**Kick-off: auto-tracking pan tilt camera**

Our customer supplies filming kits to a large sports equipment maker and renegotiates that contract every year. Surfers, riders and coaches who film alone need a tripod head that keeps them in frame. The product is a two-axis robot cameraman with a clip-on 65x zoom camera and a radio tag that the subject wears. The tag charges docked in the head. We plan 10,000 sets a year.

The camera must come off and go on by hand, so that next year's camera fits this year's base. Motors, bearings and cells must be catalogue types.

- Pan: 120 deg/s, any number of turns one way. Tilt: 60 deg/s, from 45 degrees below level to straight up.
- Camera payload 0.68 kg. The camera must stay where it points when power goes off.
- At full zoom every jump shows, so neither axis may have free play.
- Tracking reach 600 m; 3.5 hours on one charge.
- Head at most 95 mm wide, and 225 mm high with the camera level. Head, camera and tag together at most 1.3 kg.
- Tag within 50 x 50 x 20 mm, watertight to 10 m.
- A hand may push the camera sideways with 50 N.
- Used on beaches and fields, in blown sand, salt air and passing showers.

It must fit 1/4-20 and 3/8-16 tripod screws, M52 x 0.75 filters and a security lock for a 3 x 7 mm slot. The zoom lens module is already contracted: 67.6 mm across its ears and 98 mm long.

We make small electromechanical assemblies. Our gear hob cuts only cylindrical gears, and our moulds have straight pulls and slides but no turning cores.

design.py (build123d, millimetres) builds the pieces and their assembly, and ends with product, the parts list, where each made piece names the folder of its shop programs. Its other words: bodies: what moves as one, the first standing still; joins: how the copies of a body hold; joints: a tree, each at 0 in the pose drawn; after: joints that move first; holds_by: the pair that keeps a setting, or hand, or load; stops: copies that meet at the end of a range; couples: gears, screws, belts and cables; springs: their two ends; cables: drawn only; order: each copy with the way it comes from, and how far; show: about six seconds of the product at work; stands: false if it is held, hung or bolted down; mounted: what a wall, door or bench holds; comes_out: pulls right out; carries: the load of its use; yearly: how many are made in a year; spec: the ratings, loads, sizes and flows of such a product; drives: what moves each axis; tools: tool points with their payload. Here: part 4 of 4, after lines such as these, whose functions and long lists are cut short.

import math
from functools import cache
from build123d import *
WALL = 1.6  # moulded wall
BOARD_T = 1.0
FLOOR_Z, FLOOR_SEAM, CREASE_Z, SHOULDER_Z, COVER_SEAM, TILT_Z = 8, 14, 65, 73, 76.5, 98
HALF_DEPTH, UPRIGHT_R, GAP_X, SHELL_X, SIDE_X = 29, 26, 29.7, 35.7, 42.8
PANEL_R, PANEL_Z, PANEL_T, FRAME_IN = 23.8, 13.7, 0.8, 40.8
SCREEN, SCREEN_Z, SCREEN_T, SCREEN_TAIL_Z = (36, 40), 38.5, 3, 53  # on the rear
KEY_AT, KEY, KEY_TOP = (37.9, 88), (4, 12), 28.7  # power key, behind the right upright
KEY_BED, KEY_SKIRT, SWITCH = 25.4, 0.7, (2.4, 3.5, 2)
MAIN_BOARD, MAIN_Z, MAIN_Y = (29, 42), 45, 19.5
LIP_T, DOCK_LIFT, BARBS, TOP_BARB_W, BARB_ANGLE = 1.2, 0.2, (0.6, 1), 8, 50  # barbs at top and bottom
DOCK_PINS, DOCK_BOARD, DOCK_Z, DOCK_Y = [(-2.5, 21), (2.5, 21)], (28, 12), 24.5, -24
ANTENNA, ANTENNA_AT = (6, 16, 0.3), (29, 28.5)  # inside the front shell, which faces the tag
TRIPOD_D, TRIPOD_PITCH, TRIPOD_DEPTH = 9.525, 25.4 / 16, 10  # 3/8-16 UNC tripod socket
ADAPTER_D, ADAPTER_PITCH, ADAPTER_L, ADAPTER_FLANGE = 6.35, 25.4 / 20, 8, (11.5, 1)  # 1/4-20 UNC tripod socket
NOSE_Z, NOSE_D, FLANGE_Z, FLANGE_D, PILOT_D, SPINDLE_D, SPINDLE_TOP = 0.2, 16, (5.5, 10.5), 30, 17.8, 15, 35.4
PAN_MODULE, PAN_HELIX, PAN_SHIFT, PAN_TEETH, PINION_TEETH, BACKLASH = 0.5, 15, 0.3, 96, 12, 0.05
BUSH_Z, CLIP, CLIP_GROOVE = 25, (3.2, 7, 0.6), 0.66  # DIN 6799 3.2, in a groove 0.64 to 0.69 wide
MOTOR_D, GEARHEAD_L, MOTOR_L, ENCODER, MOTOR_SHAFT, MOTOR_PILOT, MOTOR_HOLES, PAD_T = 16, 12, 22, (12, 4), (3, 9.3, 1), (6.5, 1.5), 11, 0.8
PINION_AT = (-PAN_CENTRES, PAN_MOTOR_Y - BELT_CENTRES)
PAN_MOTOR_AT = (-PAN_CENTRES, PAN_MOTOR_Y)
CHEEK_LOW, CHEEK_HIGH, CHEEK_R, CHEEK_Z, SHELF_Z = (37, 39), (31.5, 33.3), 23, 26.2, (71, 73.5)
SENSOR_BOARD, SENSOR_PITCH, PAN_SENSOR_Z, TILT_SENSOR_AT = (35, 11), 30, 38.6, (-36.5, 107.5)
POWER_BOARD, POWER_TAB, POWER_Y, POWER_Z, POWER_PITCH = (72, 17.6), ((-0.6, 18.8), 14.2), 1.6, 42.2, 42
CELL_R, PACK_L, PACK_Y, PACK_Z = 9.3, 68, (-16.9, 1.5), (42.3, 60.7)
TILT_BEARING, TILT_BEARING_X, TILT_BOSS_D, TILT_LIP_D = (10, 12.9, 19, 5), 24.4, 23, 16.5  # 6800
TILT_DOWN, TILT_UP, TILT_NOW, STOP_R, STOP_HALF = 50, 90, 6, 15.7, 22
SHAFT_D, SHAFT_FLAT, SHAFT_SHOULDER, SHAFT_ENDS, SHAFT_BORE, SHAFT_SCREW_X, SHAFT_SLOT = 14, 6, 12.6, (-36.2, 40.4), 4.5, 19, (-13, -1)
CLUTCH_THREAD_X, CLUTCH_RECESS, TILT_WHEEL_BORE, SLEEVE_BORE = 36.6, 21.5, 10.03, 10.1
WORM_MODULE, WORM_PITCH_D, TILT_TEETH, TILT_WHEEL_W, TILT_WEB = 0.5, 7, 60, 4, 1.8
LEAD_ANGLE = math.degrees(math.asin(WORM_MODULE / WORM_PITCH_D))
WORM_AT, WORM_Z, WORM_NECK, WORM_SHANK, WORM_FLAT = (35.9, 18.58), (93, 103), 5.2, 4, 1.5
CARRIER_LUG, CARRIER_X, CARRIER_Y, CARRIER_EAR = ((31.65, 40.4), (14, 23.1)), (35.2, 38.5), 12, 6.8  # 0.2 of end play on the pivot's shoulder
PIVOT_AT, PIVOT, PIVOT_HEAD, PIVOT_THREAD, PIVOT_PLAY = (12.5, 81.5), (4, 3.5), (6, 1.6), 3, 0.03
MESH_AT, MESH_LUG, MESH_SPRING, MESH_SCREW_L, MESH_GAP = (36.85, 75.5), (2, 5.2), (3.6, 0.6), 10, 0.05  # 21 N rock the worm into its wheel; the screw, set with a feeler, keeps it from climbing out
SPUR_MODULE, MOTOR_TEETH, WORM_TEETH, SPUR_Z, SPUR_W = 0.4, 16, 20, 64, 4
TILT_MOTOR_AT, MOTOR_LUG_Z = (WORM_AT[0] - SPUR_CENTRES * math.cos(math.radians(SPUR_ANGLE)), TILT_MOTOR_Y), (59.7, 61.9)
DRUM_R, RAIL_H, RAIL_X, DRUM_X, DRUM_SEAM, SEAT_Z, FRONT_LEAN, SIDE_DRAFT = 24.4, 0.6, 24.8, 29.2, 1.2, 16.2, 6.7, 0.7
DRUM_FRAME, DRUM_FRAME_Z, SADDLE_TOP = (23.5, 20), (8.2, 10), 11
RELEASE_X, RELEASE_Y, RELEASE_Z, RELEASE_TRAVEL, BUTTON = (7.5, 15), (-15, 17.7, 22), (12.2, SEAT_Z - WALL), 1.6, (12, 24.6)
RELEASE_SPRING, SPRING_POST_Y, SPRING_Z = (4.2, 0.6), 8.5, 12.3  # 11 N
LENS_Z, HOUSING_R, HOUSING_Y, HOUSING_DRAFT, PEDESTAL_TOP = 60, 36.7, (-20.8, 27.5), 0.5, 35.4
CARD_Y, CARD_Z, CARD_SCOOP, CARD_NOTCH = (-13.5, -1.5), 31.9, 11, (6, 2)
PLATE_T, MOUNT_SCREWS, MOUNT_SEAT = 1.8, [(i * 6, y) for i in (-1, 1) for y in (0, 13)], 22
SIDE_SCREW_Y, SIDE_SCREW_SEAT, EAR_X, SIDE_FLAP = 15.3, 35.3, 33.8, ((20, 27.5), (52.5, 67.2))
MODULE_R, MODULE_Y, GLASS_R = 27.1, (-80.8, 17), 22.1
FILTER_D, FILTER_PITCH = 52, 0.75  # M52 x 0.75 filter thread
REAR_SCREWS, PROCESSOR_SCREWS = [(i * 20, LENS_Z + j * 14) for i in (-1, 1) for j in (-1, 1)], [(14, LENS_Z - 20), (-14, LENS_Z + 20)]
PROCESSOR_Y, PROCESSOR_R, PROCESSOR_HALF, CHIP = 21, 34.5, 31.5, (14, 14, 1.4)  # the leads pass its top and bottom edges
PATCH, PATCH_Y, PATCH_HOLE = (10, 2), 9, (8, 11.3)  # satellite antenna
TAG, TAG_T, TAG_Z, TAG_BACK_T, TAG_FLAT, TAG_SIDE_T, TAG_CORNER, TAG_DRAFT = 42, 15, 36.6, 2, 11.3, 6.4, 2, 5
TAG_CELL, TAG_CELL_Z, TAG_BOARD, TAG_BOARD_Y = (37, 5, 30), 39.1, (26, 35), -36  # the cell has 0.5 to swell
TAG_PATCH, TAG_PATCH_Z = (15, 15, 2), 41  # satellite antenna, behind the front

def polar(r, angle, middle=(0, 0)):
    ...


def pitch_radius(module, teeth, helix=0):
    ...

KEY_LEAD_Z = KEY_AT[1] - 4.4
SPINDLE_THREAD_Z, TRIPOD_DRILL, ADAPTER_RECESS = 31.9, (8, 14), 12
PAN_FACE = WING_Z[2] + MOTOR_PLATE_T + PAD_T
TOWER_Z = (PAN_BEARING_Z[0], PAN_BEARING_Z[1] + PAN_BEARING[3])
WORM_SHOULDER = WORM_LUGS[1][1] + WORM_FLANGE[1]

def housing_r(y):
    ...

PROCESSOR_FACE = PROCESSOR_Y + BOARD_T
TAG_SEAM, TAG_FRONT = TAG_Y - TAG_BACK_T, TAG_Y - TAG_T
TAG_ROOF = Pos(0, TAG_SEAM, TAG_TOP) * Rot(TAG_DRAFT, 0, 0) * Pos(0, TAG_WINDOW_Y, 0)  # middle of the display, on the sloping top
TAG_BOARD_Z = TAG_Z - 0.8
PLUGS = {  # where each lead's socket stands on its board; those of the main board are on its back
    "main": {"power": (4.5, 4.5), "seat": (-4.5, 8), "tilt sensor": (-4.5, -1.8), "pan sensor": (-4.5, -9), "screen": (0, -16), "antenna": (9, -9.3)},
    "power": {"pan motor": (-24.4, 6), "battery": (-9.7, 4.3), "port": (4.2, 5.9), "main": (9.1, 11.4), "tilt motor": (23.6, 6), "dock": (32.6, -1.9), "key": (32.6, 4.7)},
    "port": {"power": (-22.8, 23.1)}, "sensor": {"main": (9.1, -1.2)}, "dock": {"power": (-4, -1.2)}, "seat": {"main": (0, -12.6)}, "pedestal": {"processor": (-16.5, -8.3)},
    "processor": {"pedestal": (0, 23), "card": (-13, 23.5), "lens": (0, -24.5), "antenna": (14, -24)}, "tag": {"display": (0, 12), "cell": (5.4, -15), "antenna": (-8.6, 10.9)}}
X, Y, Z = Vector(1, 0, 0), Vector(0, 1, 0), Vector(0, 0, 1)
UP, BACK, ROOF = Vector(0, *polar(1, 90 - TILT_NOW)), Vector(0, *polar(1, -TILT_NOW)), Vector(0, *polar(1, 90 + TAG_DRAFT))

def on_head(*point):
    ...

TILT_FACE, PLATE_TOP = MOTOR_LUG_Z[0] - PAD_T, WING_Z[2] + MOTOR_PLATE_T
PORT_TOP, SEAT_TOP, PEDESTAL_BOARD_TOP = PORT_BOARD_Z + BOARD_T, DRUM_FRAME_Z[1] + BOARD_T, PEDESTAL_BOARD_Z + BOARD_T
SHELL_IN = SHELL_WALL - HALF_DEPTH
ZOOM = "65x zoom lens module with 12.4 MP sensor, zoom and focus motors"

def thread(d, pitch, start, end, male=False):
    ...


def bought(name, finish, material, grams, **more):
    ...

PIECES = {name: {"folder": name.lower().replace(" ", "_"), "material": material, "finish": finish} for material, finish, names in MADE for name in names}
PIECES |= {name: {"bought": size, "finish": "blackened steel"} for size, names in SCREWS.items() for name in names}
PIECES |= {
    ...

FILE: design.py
    "Tag vent": bought("self-adhesive waterproof vent 5 x 0.2, membrane on a polyester backing", "white plastic", "PET", 0.01),
    "Tag antenna": bought("ceramic satellite patch antenna 15 x 15 x 2, 1575 MHz, with coaxial lead", "#d8cdb4 plastic", "ceramic", 2.5),
    "Video processor": bought("video processor with memory in the package, ball grid 14 x 14, 2.2 W", "black plastic", "epoxy", 0.6),
    "Harness tape": bought("acetate cloth tape 9 wide, 0.12 thick", "black plastic", "acetate", 0.03),
    "Touchscreen": bought("touchscreen display module 1.8 inch, 3.3 V, 0.2 W", "#0c0e14 glass", "glass", 10),
    "USB socket": bought("USB-A socket, short, for boards", "nickel", "steel", 1.5),
    "Charging socket": bought("USB mini-B charging socket for boards, 5 V", "nickel", "steel", 0.7),
    "HDMI socket": bought("micro HDMI socket for boards", "nickel", "steel", 0.4),
    "Power switch": bought("tactile push switch 3.5 x 2.4 x 2 with leads, 50 mA", "black plastic", "PA6", 0.05),
    "Dock pin": bought("spring-loaded contact pin 2 x 5.2, 2 A", "gold", "brass", 0.1),
    "Tag contact": bought("spring-loaded contact pin 2.5 x 8.4 with a flat target end, 2 A", "gold", "brass", 0.15),
    "Seat contacts": bought("spring-loaded connector, 6 pins at 2 mm, 2 A", "gold", "brass", 0.8),
    "Antenna": bought("flexible adhesive antenna 2.4 GHz with coaxial lead", "#b5762a plastic", "polyimide", 0.05),
    "Satellite antenna": bought("ceramic satellite antenna 10 x 8 x 2, 1575 MHz, with coaxial lead", "#d8cdb4 plastic", "ceramic", 1),
    "Jack": bought("audio jack socket for boards 2.5 mm", "black plastic", "PA6", 0.5),
    "Card socket": bought("microSD socket on a flat lead", "nickel", "steel", 0.6),
    "Thermal pad": bought("thermal pad 14 x 14 x 1, 3 W/mK", "#8fb3d9 rubber", "silicone", 0.5),
    "Zoom module": bought(ZOOM, "#1a1b1d plastic", "glass-filled PC", 270, threads=[
        *[thread(2.5, 0.45, (*s, LENS_Z - housing_r(s[1]) + WALL), (*s, LENS_Z - housing_r(s[1]) + WALL + 7)) for s in MOUNT_SCREWS],
        *[thread(2, 0.4, (x, PROCESSOR_Y, z), (x, PROCESSOR_Y - 5, z)) for x, z in REAR_SCREWS + PROCESSOR_SCREWS],
        *[thread(1.6, 0.35, (i * EAR_X, SIDE_SCREW_Y, LENS_Z), (i * (EAR_X - 5), SIDE_SCREW_Y, LENS_Z)) for i in (-1, 1)],
        thread(FILTER_D, FILTER_PITCH, (0, MODULE_Y[0], LENS_Z), (0, MODULE_Y[0] + 3.5, LENS_Z))]),
    "Front lens": bought(ZOOM, "#4f6a4a clear glass", "glass", 24), "Inner lens": bought(ZOOM, "#2c3d22 glass", "glass", 1.5),
    "Tag display": bought("OLED display 0.4 inch with cover glass, 3.3 V", "#3b3f49 glass", "glass", 0.5),
    "Tag cell": bought("rechargeable lithium polymer pouch cell 503035, 3.7 V, 550 mAh, with protection and thermistor", "aluminium", "lithium polymer", 11)}
PIECES["Spindle"]["threads"] = [thread(SPINDLE_D, 1, (0, 0, SPINDLE_THREAD_Z), (0, 0, SPINDLE_TOP), True), thread(TRIPOD_D, TRIPOD_PITCH, (0, 0, NOSE_Z + ADAPTER_FLANGE[1]), (0, 0, NOSE_Z + TRIPOD_DEPTH))]
PIECES["Tilt shaft"]["threads"] = [thread(TILT_BEARING[0], 0.75, (CLUTCH_THREAD_X, 0, 0), (SHAFT_ENDS[1], 0, 0), True)]
PIECES["Tripod adapter"]["threads"] = [thread(TRIPOD_D, TRIPOD_PITCH, (0, 0, 3), (0, 0, ADAPTER_L), True), thread(ADAPTER_D, ADAPTER_PITCH, (0, 0, 0), (0, 0, ADAPTER_L))]


def each(name, *numbers):
    return [f"{name}-{k}" for k in numbers]


def every(name, count):
    return each(name, *range(1, count + 1))


def one(*names):
    return [f"{name}-1" for name in names]


def put(copies, way=None, travel=30, **more):
    step = {"put": [copies] if isinstance(copies, str) else copies, **more}
    return step | {"from": list(way), "travel": travel} if way is not None else step


def group(name, *steps):
    return {"group": name, "steps": list(steps)}


def bearing(name, number):
    return each(f"{name} bearing inner", number) + each(f"{name} bearing outer", number)


PAN_RATIO, SPUR_RATIO = PAN_TEETH / PINION_TEETH, WORM_TEETH / MOTOR_TEETH
WHEEL_LEAD = 2 * math.pi * pitch_radius(PAN_MODULE, PAN_TEETH, PAN_HELIX) / math.tan(math.radians(PAN_HELIX))
MESH_SWING = math.degrees(MESH_GAP / (PIVOT_AT[1] - MESH_AT[1]))
TILT_LEAD = 2 * math.pi * pitch_radius(WORM_MODULE, TILT_TEETH, LEAD_ANGLE) / math.tan(math.radians(LEAD_ANGLE))
CAMERA = (one("Housing", "Barrel", "Front ring", "Zoom module", "Front lens", "Inner lens", "Processor board", "Video processor", "HDMI socket", "Thermal pad", "Rear cover", "Side flap",
              "Satellite antenna", "Hump", "Pedestal", "Mount plate", "Pedestal board", "Jack", "Card socket")
          + every("Barrel screw", 4) + every("Side screw", 2) + every("Hump screw", 2) + every("Processor screw", 2) + every("Rear screw", 4) + each("Small board screw", 7, 8) + every("Mount screw", 4))
IN_PLUG, OVER_PLUG = 1.3, 6.3  # a lead ends this far above its board, and leaves an upright plug this far above it


def plug_at(board, name, lift=IN_PLUG):
    """Where a lead ends on a board; on the drum and in the camera, with the camera level."""
    u, v = PLUGS[board][name]
    return {"main": (u, MAIN_Y + BOARD_T + lift, MAIN_Z + v), "power": (u, POWER_Y + v, POWER_Z + BOARD_T + lift), "port": (u, v, PORT_TOP + lift),
            "dock": (-u, DOCK_Y + BOARD_T + lift, DOCK_Z + v), "seat": (-u, v, DRUM_FRAME_Z[1] - lift), "pedestal": (u, v, PEDESTAL_BOARD_TOP + lift),
            "processor": (u, PROCESSOR_FACE + lift, LENS_Z - v), "tag": (u, TAG_BOARD_Y - BOARD_T - lift, TAG_BOARD_Z + v)}[board]


def out_of(board, name):
    """The first two points of a lead that stands in an upright plug."""
    return [plug_at(board, name), plug_at(board, name, OVER_PLUG)]


def lead(d, finish, leaves, arrives, points, head=None, on_it=0):
    """A cable through points, with its directions at both ends; the first on_it points ride on the drum or the camera."""
    spots = [Vector(on_head(*p) if k < on_it else p) for k, p in enumerate(points)]
    ways = [leaves] + [(b - a).normalized() + (c - b).normalized() for a, b, c in zip(spots, spots[1:], spots[2:])] + [arrives]
    return {"d": d, "finish": finish, "through": [[head if k < on_it else "body", list(spot), list(way.normalized())] for k, (spot, way) in enumerate(zip(spots, ways))]}


def camera_lead(d, finish, leaves, arrives, points):
    return lead(d, finish, leaves, arrives, points, "camera", len(points))


RED_WIRE, WIRE, COAX_WIRE, FLEX = "#b8231c plastic", "black plastic", "#8a8d90 plastic", "#b5762a plastic"
ENCODER_WAY, SENSOR_PLUG, TAG_LAND = Vector(*polar(1, -30)), PLUGS["sensor"]["main"], PLUGS["tag"]["cell"]
PAN_ENCODER = (*polar(ENCODER[0] / 2, -30, PAN_MOTOR_AT), PAN_FACE + GEARHEAD_L + MOTOR_L + ENCODER[1] / 2)
TILT_ENCODER = (*polar(ENCODER[0] / 2, 210, TILT_MOTOR_AT), TILT_FACE - GEARHEAD_L - MOTOR_L - ENCODER[1] / 2)
GAP_BESIDE_CHEEK, CELL_FOOT, BATTERY_X = (CHEEK_LOW[1] + FRAME_IN) / 2, TAG_CELL_Z - TAG_CELL[2] / 2, PLUGS["power"]["battery"][0]

# Rails: VBUS 5 V, 1 A from the mini-B socket to the charger (port lead); VBAT 3.7 V, 8 A peak from the battery, its 10 A PTC fuse and protection (battery lead, two 5 A contacts a pole);
#   VSYS, behind the power board's main switch, which the key or VBUS turns on and the controller holds on: off, only the pack's protection draws;
#   from VSYS: the main board (link, 1.9 A) and, through a transistor and a 2 A resettable fuse, the camera (1.4 A; seat harness and camera's lead); all three have two 1 A contacts a pole;
#   +5V, 4 A from a 10 A step-up converter, for both motors (3.2 A peak), the tag's dock (0.26 A, 0.75 A fuse) and the USB-A socket (0.5 A fuse);
#   +3V3, 0.6 A from a regulator on each of the main, processor and tag boards; in the camera +1V1, 2 A for the video processor and +5V, 55 mA for HDMI; the tag runs on its own cell.
# Pan and tilt motors, 0.8 A, 1.6 A stalled: a 3 A bridge each on the power board, which limits at 1.67 A, and two 1 A contacts and wires a pole;
#   their encoders' pulses go through the same leads and the link to the controller.
# Pan and tilt angle sensors: a pulse-width input of the controller each, by their own leads. Power key: the main switch and an input of the controller; switching off cuts the drives.
# Zoom and focus steppers: a double bridge each on the processor board, through the module's flat cable, with the sensor's lanes, bus, clock and reset and both home switches.
# Touchscreen with its backlight line, and the tag radio's antenna: main board. The radios are 12.5 dBm LoRa, -108 dBm at 60 kbit/s: 120 dB, against 96 dB over 600 m.
# Lamp and camera: seat harness through the hollow tilt shaft, where it twists. No lead crosses the pan axis. No brakes, no fan.
# The seat harness and the camera's lead are threaded through shaft and housing with bare crimps, and their plugs are put on after. A lead of several wires is drawn as one round cable, a ribbon by its thickness
CABLES = [
    lead(1.6, RED_WIRE, Vector(0, 0.6, -0.8), -Y, [(BATTERY_X, *polar(CELL_R, -20, (PACK_Y[1], PACK_Z[1]))), (BATTERY_X, 15.3, 49.6), (BATTERY_X, 10.2, 44.4), plug_at("power", "battery")]),  # battery, AWG 20 ribbon
    lead(0.9, WIRE, Z, -X, [*out_of("power", "main"), (12.5, 13.5, 53), (16.4, 16.3, 52.5), (17.2, 19.7, 51), (13.8, 22, 49.6), plug_at("main", "power")]),  # link, AWG 28 ribbon
    lead(0.9, RED_WIRE, Z, -ENCODER_WAY, [*out_of("power", "pan motor"), (-21.5, 10.5, 54.5), (-18.8, 13.3, 61.5), PAN_ENCODER]),  # pan motor, AWG 28 ribbon
    lead(0.9, RED_WIRE, Z, Vector(*polar(1, 30)), [*out_of("power", "tilt motor"), (21.8, 10.2, 52.7), (20.3, 12.7, 49), (20.3, 12.8, 42), (20.4, 13.6, 26.5), TILT_ENCODER]),  # tilt motor, AWG 28 ribbon
    lead(0.9, WIRE, Z, -Z, [*out_of("port", "power"), (-19.5, 22.8, 21.5), (-14.5, 21.2, 21.5), (-7.5, 18.6, 22.6), (-4, 17.3, 27.5), (-3.3, 16.3, 38), (-2.8, 13.5, 47.5), (0.8, 9.8, 52.7),
                            *out_of("power", "port")[::-1]]),  # port, AWG 28 ribbon
    lead(1, RED_WIRE, X, -X, [plug_at("dock", "power"), (11.5, -19.8, 23.3), (18, -13.5, 23.5), (30, -9, 23.5), (37, -8, 24), (GAP_BESIDE_CHEEK, -7.5, 28.5), (GAP_BESIDE_CHEEK, -7, 33), (GAP_BESIDE_CHEEK, -6.6, 40),
                              (GAP_BESIDE_CHEEK, -3.6, 44), (37, -0.5, 44.5), plug_at("power", "dock")]),  # dock
    lead(0.6, WIRE, -Z, -X, [(KEY_AT[0] - 0.4, KEY_BED + 0.7, KEY_AT[1] - SWITCH[1] / 2), (37.3, 24.9, KEY_LEAD_Z), (37.4, 23.5, 81), (37.8, 23.8, 75.5), (38.3, 23.9, 70), (39.4, 23.7, 64), (GAP_BESIDE_CHEEK, 20, 56),
                             (GAP_BESIDE_CHEEK, 14, 49), (GAP_BESIDE_CHEEK, 9.3, 45.3), (37.3, 6.4, 44.5), plug_at("power", "key")]),  # power key
    lead(1, WIRE, Y, X, [(SENSOR_PLUG[0], -SENSOR_PLUG[1], PAN_SENSOR_Z - IN_PLUG), (7, 8.5, 37.3), (-3, 12.8, 36.5), (-13.5, 15.2, 36), (-17.3, 18.7, 36), (-13.8, 21.9, 36), plug_at("main", "pan sensor")]),  # pan sensor
    lead(1, WIRE, -Z, X, [(TILT_SENSOR_AT[0] + IN_PLUG, SENSOR_PLUG[0], TILT_SENSOR_AT[1] + SENSOR_PLUG[1]), (-36, 9, 97), (-39, 5.5, 89), (-GAP_BESIDE_CHEEK, 1.5, 83), (-GAP_BESIDE_CHEEK, 1.5, 76),
                          (-GAP_BESIDE_CHEEK, 2, 68), (-GAP_BESIDE_CHEEK, 2, 60.5), (-38.5, 2, 49), (-33, 2.3, 47), (-23, 2.8, 47.3), (-17.7, 7, 47.3), (-17.2, 14.5, 44.5), (-17.1, 19, 43.3), (-13.8, 21.9, 43.2),
                          plug_at("main", "tilt sensor")]),  # tilt sensor
    lead(1.4, WIRE, Y, X, [plug_at("seat", "main"), (-1, -6.5, 7.5), (-4.5, -1, 6.5), (-7.5, 0.5, 4.5), (-15, 0, 0), (-34.5, 0, TILT_Z), (-39.3, -0.3, 93.5),
                           *[(-GAP_BESIDE_CHEEK, -0.8, z) for z in (84, 77, 72, 62, 57)], (-38.5, -1, 49), (-32, -1.2, 47), (-22, -0.8, 48.3), (-16, 4.5, 49.3), (-16.5, 12.5, 51.5), (-17.5, 18.3, 52.8), (-13, 22.2, 53),
                           plug_at("main", "seat")], "drum", 5),  # seat harness
    lead(0.8, COAX_WIRE, Y, -X, [(ANTENNA_AT[0], SHELL_IN + ANTENNA[2], 22), (28, -15, 21.6), (24.5, 0, 21.8), (18.5, 12.5, 22.2), (16.6, 18.8, 23.5), (15.6, 22.4, 28), (13, 22.4, 34.3), plug_at("main", "antenna")]),  # tag radio's antenna
    lead(0.3, FLEX, -Y, Z, [(0, HALF_DEPTH - SCREEN_T, SCREEN_TAIL_Z), (0, 24.2, 51.3), (0, 24, 47), (0, 24, 25), (0, 22.6, 22.8), (0, 21.1, 24.8), plug_at("main", "screen", 0.5)]),  # touchscreen; it reaches with the shell 25 away
    camera_lead(1.2, WIRE, BACK, UP, [plug_at("pedestal", "processor"), (-15, 4, 21.5), (-11.5, 15, 20), (-5.5, 19.3, 20.3), (-0.8, 21, 23.6), (0, 23.1, 28.3), plug_at("processor", "pedestal")]),  # camera's supply and sound
    camera_lead(0.3, FLEX, BACK, UP, [(-18, CARD_Y[1] + 0.8, CARD_Z), (-17, 5, 31.5), (-13.8, 14, 28.8), (-13, 20.8, 27.8), (-13, 22.9, 29.6), plug_at("processor", "card", 0.5)]),  # card socket
    camera_lead(0.3, FLEX, BACK, -UP, [(0, MODULE_Y[1], LENS_Z + 24), (0, 19.3, 87), (0, 20, 91.6), (0, 21.6, 93), (0, 23, 91.2), plug_at("processor", "lens", 0.5)]),  # sensor, zoom and focus
    camera_lead(0.8, COAX_WIRE, X, -UP, [(PATCH[0] / 2, PATCH_HOLE[1], 98), (*PATCH_HOLE, 95.6), (9.3, 14, 92.8), (11.3, 20.3, 92.6), (12.8, 23.5, 89.8), plug_at("processor", "antenna")]),  # satellite antenna
    lead(0.8, COAX_WIRE, Z, -Z, [(-3, TAG_FRONT + WALL + 1, TAG_PATCH_Z + TAG_PATCH[1] / 2), (-5.8, -40, 51.4), plug_at("tag", "antenna", 1.6)]),  # tag's satellite antenna
    lead(0.6, RED_WIRE, -Z, -Y, [(17, -32.5, CELL_FOOT), (12, -33.3, 20), (0, -33, 19), (-TAG_LAND[0], TAG_BOARD_Y, TAG_BOARD_Z + TAG_LAND[1])]),  # tag's cell
    lead(0.6, WIRE, -Z, -Y, [(15.5, -33, CELL_FOOT), (12.5, -33, 21), (8.5, -33, 21), (TAG_LAND[0], TAG_BOARD_Y, TAG_BOARD_Z + TAG_LAND[1])]),
    lead(0.5, "white plastic", -Z, -Y, [(0, -33.5, CELL_FOOT), (0, TAG_BOARD_Y, TAG_BOARD_Z + TAG_LAND[1])]),  # its thermistor
    lead(0.3, FLEX, -ROOF, -Z, [tuple((TAG_ROOF * Pos(0, 0, -2)).position), plug_at("tag", "display", 0.3)])]

product = {
    "name": "Robot cameraman with 65x camera and radio tag",
    "yearly": 10000,
    "pieces": PIECES,
    "bodies": {
        # the backlash wheel slides and turns a few tenths on its posts, but is counted with the foot
        "foot": one("Foot", "Spindle"),
        # keys give 0.2 to 0.6, flaps bend open and the tag comes out of its dock, but all are counted with the body or camera that holds them
        "body": one("Platform", "Pinion bush", "Belt", "Motor plate", "Power board", "Right cheek", "Left cheek", "Pivot screw", "Mesh spring", "Mesh screw", "Battery", "Battery shield", "Battery liner", "Saddle seal", "Harness tape",
                    "Front shell", "Dock gasket", "Dock tape", "Antenna", "Dock board", "Rear shell", "Touchscreen", "Power key", "Main board", "Power switch",
                    "Floor", "Port board", "USB socket", "Charging socket", "Lock plate", "Right frame", "Left frame", "Right panel", "Left panel", "Port flap",
                    "Tag case", "Tag back", "Tag vent", "Tag antenna", "Tag display", "Tag board", "Tag cell")
        + [c for name in ("Pan bearing outer", "Tilt bearing outer", "Gear motor", "Motor pad", "Plate screw", "Main board screw", "Sensor board", "Battery pad", "Upright cover", "Dock pin",
                          "Tag key", "Tag contact", "Tag screw") for c in every(name, 2)]
        + [c for name in ("Motor screw", "Cheek screw", "Small board screw", "Shell screw") for c in every(name, 4)]
        + every("Board screw", 6) + every("Cover screw", 6) + every("Floor screw", 3) + every("Frame screw", 8),
        "worm carrier": one("Worm carrier") + every("Worm bearing outer", 2),
        "pan pinion": one("Pan pinion", "Pan pulley", "Pinion clip"),
        "pan rotor": one("Gear motor shaft", "Motor pulley"),
        "worm": one("Worm", "Worm gear") + every("Worm bearing inner", 2),
        "tilt rotor": ["Gear motor shaft-2", "Motor gear-1"],
        # the tilt wheel is held by the clutch's friction and slips under a knock, but is counted with the drum
        "drum": one("Tilt shaft", "Clutch sleeve", "Tilt wheel", "Clutch spring", "Clutch nut", "Tilt magnet", "Drum frame", "Lower drum", "Upper drum", "Seat board", "Seat contacts", "Lamp lens", "Release spring")
        + every("Tilt bearing inner", 2) + every("Clutch washer", 2) + every("Clutch lining", 2) + every("Shaft screw", 2) + every("Drum screw", 8) + every("Drum seal", 2) + each("Small board screw", 5, 6),
        "release": one("Release"),
        "camera": CAMERA},  # zoom and focus move inside the bought module
    "joins": [
        *[[f"{name} bearing outer-{k}", seat, "press"] for name, k, seat in (("Pan", 1, "Platform-1"), ("Pan", 2, "Platform-1"), ("Tilt", 1, "Right cheek-1"), ("Tilt", 2, "Left cheek-1"),
                                                                             ("Worm", 1, "Worm carrier-1"), ("Worm", 2, "Worm carrier-1"))],
        ["Tilt bearing inner-2", "Tilt shaft-1", "press"],
        ["Pan bearing inner-2", "Spindle-1", "press"], ["Worm bearing inner-2", "Worm-1", "press"],  # push fits, held by their balls against the wave washer and the worm's neck
        ["Pinion bush-1", "Platform-1", "press"], ["Pan pulley-1", "Pan pinion-1", "press"], ["Pinion clip-1", "Pan pinion-1", "snap"], ["Motor pulley-1", "Gear motor shaft-1", "glue"],
        ["Motor gear-1", "Gear motor shaft-2", "glue"], ["Worm gear-1", "Worm-1", "glue"], ["Pan magnet-1", "Spindle-1", "glue"], ["Tilt magnet-1", "Tilt shaft-1", "glue"],
        ["Mesh screw-1", "Right cheek-1", "glue"],  # thread locker, wicked in once it is set
        ["Harness tape-1", "Left cheek-1", "glue"], *[[strip, "Battery-1", "glue"] for strip in one("Battery shield", "Battery liner", "Saddle seal")], ["Battery pad-1", "Right cheek-1", "glue"], ["Battery pad-2", "Left cheek-1", "glue"],
        ["Touchscreen-1", "Rear shell-1", "glue"], ["Right panel-1", "Right frame-1", "glue"], ["Left panel-1", "Left frame-1", "glue"], ["Port flap-1", "Left frame-1", "snap"],
        *[[copy, "Front shell-1", "glue"] for copy in one("Antenna", "Dock gasket", "Dock tape")], *[[pin, "Dock board-1", "solder"] for pin in every("Dock pin", 2)],
        *[[copy, "Right frame-1", "glue"] for copy in one("Power switch", "Power key")], ["USB socket-1", "Port board-1", "solder"], ["Charging socket-1", "Port board-1", "solder"], ["Seat contacts-1", "Seat board-1", "solder"],
        *[[seal, "Lower drum-1", "glue"] for seal in every("Drum seal", 2)],
        ["Front ring-1", "Barrel-1", "glue"], *[[copy, "Processor board-1", "solder"] for copy in one("HDMI socket", "Video processor")], ["Thermal pad-1", "Rear cover-1", "glue"],
        ["Side flap-1", "Housing-1", "snap"], ["Satellite antenna-1", "Housing-1", "glue"], ["Jack-1", "Pedestal board-1", "solder"], ["Card socket-1", "Mount plate-1", "glue"],
        ["Tag back-1", "Tag case-1", "weld"],  # ultrasonic; drawn as welded, without the ridges that melt
        ["Tag vent-1", "Tag back-1", "glue"], ["Tag antenna-1", "Tag case-1", "glue"], ["Tag display-1", "Tag case-1", "glue"], ["Tag cell-1", "Tag board-1", "glue"], ["Tag back-1", "Front shell-1", "snap"],
        *[[key, "Tag case-1", "glue"] for key in every("Tag key", 2)], *[[pin, "Tag back-1", "glue"] for pin in every("Tag contact", 2)]],
    "joints": [
        {"name": "pan", "type": "hinge", "on": "foot", "moves": "body", "at": [0, 0, sum(TOWER_Z) / 2], "axis": [0, 0, 1]},
        {"name": "tilt", "type": "hinge", "on": "body", "moves": "drum", "at": [0, 0, TILT_Z], "axis": [-1, 0, 0], "range": [-TILT_DOWN - TILT_NOW, TILT_UP - TILT_NOW]},
        {"name": "pan pinion", "type": "hinge", "on": "body", "moves": "pan pinion", "at": [*PINION_AT, BUSH_Z], "axis": [0, 0, 1]},
        {"name": "pan rotor", "type": "hinge", "on": "body", "moves": "pan rotor", "at": [*PAN_MOTOR_AT, PAN_FACE], "axis": [0, 0, 1]},
        {"name": "worm carrier", "type": "hinge", "on": "body", "moves": "worm carrier", "at": [MESH_AT[0], *PIVOT_AT], "axis": [-1, 0, 0], "range": [0, MESH_SWING]},
        {"name": "worm", "type": "hinge", "on": "worm carrier", "moves": "worm", "at": [*WORM_AT, WORM_SHOULDER], "axis": [0, 0, 1]},
        {"name": "tilt rotor", "type": "hinge", "on": "body", "moves": "tilt rotor", "at": [*TILT_MOTOR_AT, TILT_FACE], "axis": [0, 0, 1]},
        {"name": "release", "type": "slide", "on": "drum", "moves": "release", "at": on_head(0, BUTTON[1], SPRING_Z), "axis": list(-BACK), "range": [0, RELEASE_TRAVEL]},
        {"name": "camera", "type": "slide", "on": "drum", "moves": "camera", "at": on_head(0, 0, SEAT_Z), "axis": list(UP), "range": [0, 10], "comes_out": True,
         "after": {"release": RELEASE_TRAVEL}, "holds_by": ["Release-1", "Mount plate-1"]}],
    "stops": [{"joint": "release", "at": RELEASE_TRAVEL, "between": ["Release-1", "Drum frame-1"]}, {"joint": "release", "at": 0, "between": ["Release-1", "Mount plate-1"]},
              {"joint": "camera", "at": 0, "between": ["Mount plate-1", "Upper drum-1"]},
              {"joint": "worm carrier", "at": 0, "between": ["Worm-1", "Tilt wheel-1"]}, {"joint": "worm carrier", "at": MESH_SWING, "between": ["Worm carrier-1", "Mesh screw-1"]}],
    "couples": [
        {"follows": "pan pinion", "drive": "pan", "ratio": PAN_RATIO, "between": ["Pan pinion-1", "Pan wheel-1"]},
        {"follows": "pan rotor", "drive": "pan pinion", "between": ["Motor pulley-1", "Pan pulley-1"], "belt": "Belt-1"},
        {"follows": "worm", "drive": "tilt", "ratio": TILT_TEETH, "between": ["Worm-1", "Tilt wheel-1"]},
        {"follows": "tilt rotor", "drive": "worm", "ratio": -SPUR_RATIO, "between": ["Motor gear-1", "Worm gear-1"]}],
    "springs": [{"copy": "Release spring-1", "from": ["drum", on_head(0, SPRING_POST_Y, SPRING_Z)], "to": ["release", on_head(0, RELEASE_Y[1], SPRING_Z)]},
                {"copy": "Mesh spring-1", "from": ["body", [MESH_AT[0], MESH_LUG[1], MESH_AT[1]]], "to": ["worm carrier", [MESH_AT[0], CARRIER_Y, MESH_AT[1]]]}],
    "drives": [  # 0.025 N m x 24 x 0.85 through belt and pinion; 0.025 N m x 75 x 0.38 through spur pair and greased, self-locking worm, below the clutch's 1.2 N m
        {"joint": "pan", "by": ["Gear motor-1", "Gear motor shaft-1"], "rated": 0.5, "peak": 1.0, "speed": 120, "brake": False},
        {"joint": "tilt", "by": ["Gear motor-2", "Gear motor shaft-2"], "rated": 0.7, "peak": 1.0, "speed": 60, "brake": False}],
    "tools": [{"on": "Upper drum-1", "at": on_head(0, 0, 50), "payload_kg": 0.68}],
    "carries": [{"on": ["Upper drum-1"], "newtons": 6.7}],
    "cables": CABLES,
    "order": [
        put("Platform-1"), put(bearing("Pan", 1), -Z), put(bearing("Pan", 2), Z), put("Pinion bush-1", -Z),
        group("pinion", put("Pan pinion-1"), put("Pan pulley-1", Z), put("Belt-1", Z)), put("@pinion", -Z), put("Pinion clip-1", -Y, 12),
        group("spindle", put("Spindle-1"), put("Pan wheel-1", Z), put(every("Wheel screw", 3), Z), put("Backlash wheel-1", Z), put(every("Wheel spring", 3), Z), put("Spring retainer-1", Z),
              put(every("Retainer screw", 3), Z), put("Pan magnet-1", Z)),
        put("@spindle", -Z, 30, lead=WHEEL_LEAD, at=[0, 0, 0]), put("Wave washer-1", Z), put("Spindle nut-1", Z),
        group("pan motor", put(["Gear motor-1", "Gear motor shaft-1"]), put("Motor pad-1", -Z), put("Motor plate-1", -Z), put(each("Motor screw", 1, 2), -Z), put("Motor pulley-1", -Z)),
        put("@pan motor", Z), put(every("Plate screw", 2), Z, 45),
        put("Sensor board-1", Z), put(each("Board screw", 1, 2), Z), put("Power board-1", Z), put(each("Board screw", 3, 4), Z),
        group("right cheek", put("Right cheek-1"), put(bearing("Tilt", 1), -X),
              # a hollow anvil backs the upper bearing's inner ring through the empty lower seat; the lower bearing then slides over the shank
              group("worm", put("Worm carrier-1"), put(bearing("Worm", 2), Z), put("Worm-1", Z, 45), put(bearing("Worm", 1), -Z), put("Worm gear-1", -Z)),
              put("@worm", X), put("Pivot screw-1", X), put("Mesh spring-1", X), put("Mesh screw-1", -Y, 40),
              group("tilt motor", put(["Gear motor-2", "Gear motor shaft-2"]), put("Motor pad-2", Z), put("Motor gear-1", Z)),
              put("@tilt motor", -X), put(each("Motor screw", 3, 4), Z), put("Battery pad-1", -X), put("Upright cover-1", -X), put(each("Cover screw", 1, 2, 3), -X)),
        put("@right cheek", X, 40), put(each("Cheek screw", 1, 2), X),
        group("drum", put("Tilt shaft-1"), put("Drum frame-1", UP), put(every("Shaft screw", 2), UP), put("Lower drum-1", -UP), put(each("Drum screw", 1, 2, 3, 4), UP),
              group("seat", put("Seat board-1"), put("Seat contacts-1", UP)), put("@seat", UP), put(each("Small board screw", 5, 6), UP), put("Lamp lens-1", UP), put("Release-1", UP),
              put("Release spring-1", UP), put("Upper drum-1", UP), put(each("Drum screw", 5, 6, 7, 8), UP),
              put("Drum seal-1", X), put("Drum seal-2", -X)),
        put("@drum", -X, 80),
        group("left cheek", put("Left cheek-1"), put(bearing("Tilt", 2), X), put("Battery pad-2", X), put("Upright cover-2", X), put(each("Cover screw", 4, 5, 6), X)),
        put("@left cheek", -X), put(each("Cheek screw", 3, 4), -X),
        put("Clutch sleeve-1", X), put("Clutch washer-1", X), put("Clutch lining-1", X), put("Tilt wheel-1", X, 12, lead=TILT_LEAD, at=[0, 0, TILT_Z]), put("Clutch lining-2", X), put("Clutch washer-2", X),
        put("Clutch spring-1", X), put("Clutch nut-1", X),
        put("Tilt magnet-1", -X), put("Sensor board-2", -X), put(each("Board screw", 5, 6), -X), put("Harness tape-1", -X),
        # the motors', port and link leads are plugged into the power board before the battery covers it; the battery's own plug goes in from the open rear
        group("battery", put("Battery-1"), put("Battery shield-1", Y), put("Battery liner-1", -Z), put("Saddle seal-1", Z)), put("@battery", -Y, 50),
        group("floor", put("Floor-1"), group("ports", put("Port board-1"), put(one("USB socket", "Charging socket"), Z)), put("@ports", Z), put(each("Small board screw", 3, 4), Z)),
        put("@floor", -Z), put(every("Floor screw", 3), -Z),
        group("front", put("Front shell-1"), put(one("Dock gasket", "Dock tape", "Antenna"), Y, 40), group("dock", put("Dock board-1"), put(every("Dock pin", 2), -Y)), put("@dock", Y, 40),
              put(each("Small board screw", 1, 2), Y)), put("@front", -Y, 40),
        # all sockets of the main board face the open rear; the dock's and the key's leads are plugged through the right cheek's window
        put("Main board-1", Y), put(every("Main board screw", 2), Y),
        group("rear", put("Rear shell-1"), put("Touchscreen-1", Y)), put("@rear", Y, 40), put(every("Shell screw", 4), -Z),
        group("right frame", put("Right frame-1"), put("Power switch-1", Y), put("Power key-1", Y)), put("@right frame", X), put(each("Frame screw", 1, 2, 3, 4), X), put("Right panel-1", X),
        put("Lock plate-1", -X), put("Left frame-1", -X), put(each("Frame screw", 5, 6, 7, 8), -X), put("Left panel-1", -X), put("Port flap-1", -X),
        put("Foot-1", -Z), put(every("Foot screw", 3), -Z), put("Tripod adapter-1", -Z),

        group("camera", put("Housing-1"), put("Satellite antenna-1", UP), put("Hump-1", UP), put(every("Hump screw", 2), -UP, 85), put("Barrel-1", -BACK), put(every("Barrel screw", 4), BACK, 55),
              put("Front ring-1", -BACK), put(one("Zoom module", "Front lens", "Inner lens"), BACK, 115), put("Side screw-1", X), put("Side screw-2", -X),
              group("mount", put("Mount plate-1"), put("Pedestal-1", UP), group("contacts", put("Pedestal board-1"), put("Jack-1", UP)), put("@contacts", path=[list(2.3 * BACK), list(30 * UP)]),
                    put(each("Small board screw", 7, 8), UP), put("Card socket-1", UP)),
              put("@mount", -UP), put(every("Mount screw", 4), -UP),
              # the processor board's sockets face the open rear
              group("processor", put("Processor board-1"), put(one("HDMI socket", "Video processor"), BACK)), put("@processor", BACK), put(every("Processor screw", 2), BACK), put("Side flap-1", -X),
              group("cover", put("Rear cover-1"), put("Thermal pad-1", -BACK)), put("@cover", BACK), put(every("Rear screw", 4), BACK)),
        put("@camera", UP, 20, aside={"Release-1": list(-BACK * RELEASE_TRAVEL)}),
        group("tag", put("Tag case-1"), put("Tag display-1", ROOF), put(every("Tag key", 2), ROOF), put("Tag antenna-1", Y), put("Tag board-1", Y), put(every("Tag screw", 2), Y),
              put("Tag cell-1", Y), group("tag back", put("Tag back-1"), put("Tag vent-1", -Y), put(every("Tag contact", 2), Y)), put("@tag back", Y)),
        put("@tag", turn={"at": [0, TAG_SEAM, TAG_Z - TAG / 2 + BARBS[1]], "axis": [1, 0, 0], "angle": 12}, path=[[0, -0.25, 1.3], [0, -30, 0]])],
    "show": [{"move": {"pan": 60, "tilt": -20}, "seconds": 1}, {"move": {"pan": -70, "tilt": 25}, "seconds": 1.3}, {"move": {"pan": -180, "tilt": 75}, "seconds": 1.2},
             {"move": {"pan": -290, "tilt": 10}, "seconds": 1.3}, {"move": {"pan": -360, "tilt": -40}, "seconds": 1}, {"move": {"tilt": 0}, "seconds": 0.7}],
    "stands": False, "mounted": ["Foot-1", "Spindle-1"],  # screwed onto a tripod
    "spec": {"grams": 1160, "size": [2 * SIDE_X, None, 200], "volts": 3.7, "watts": 7, "run_hours": 3.5, "mates": [["Tripod adapter-1", "1/4-20"]],
             "loads": [{"on": "Housing-1", "newtons": 50, "way": [1, 0, 0]}]},  # a hand pushes the camera from the side
}
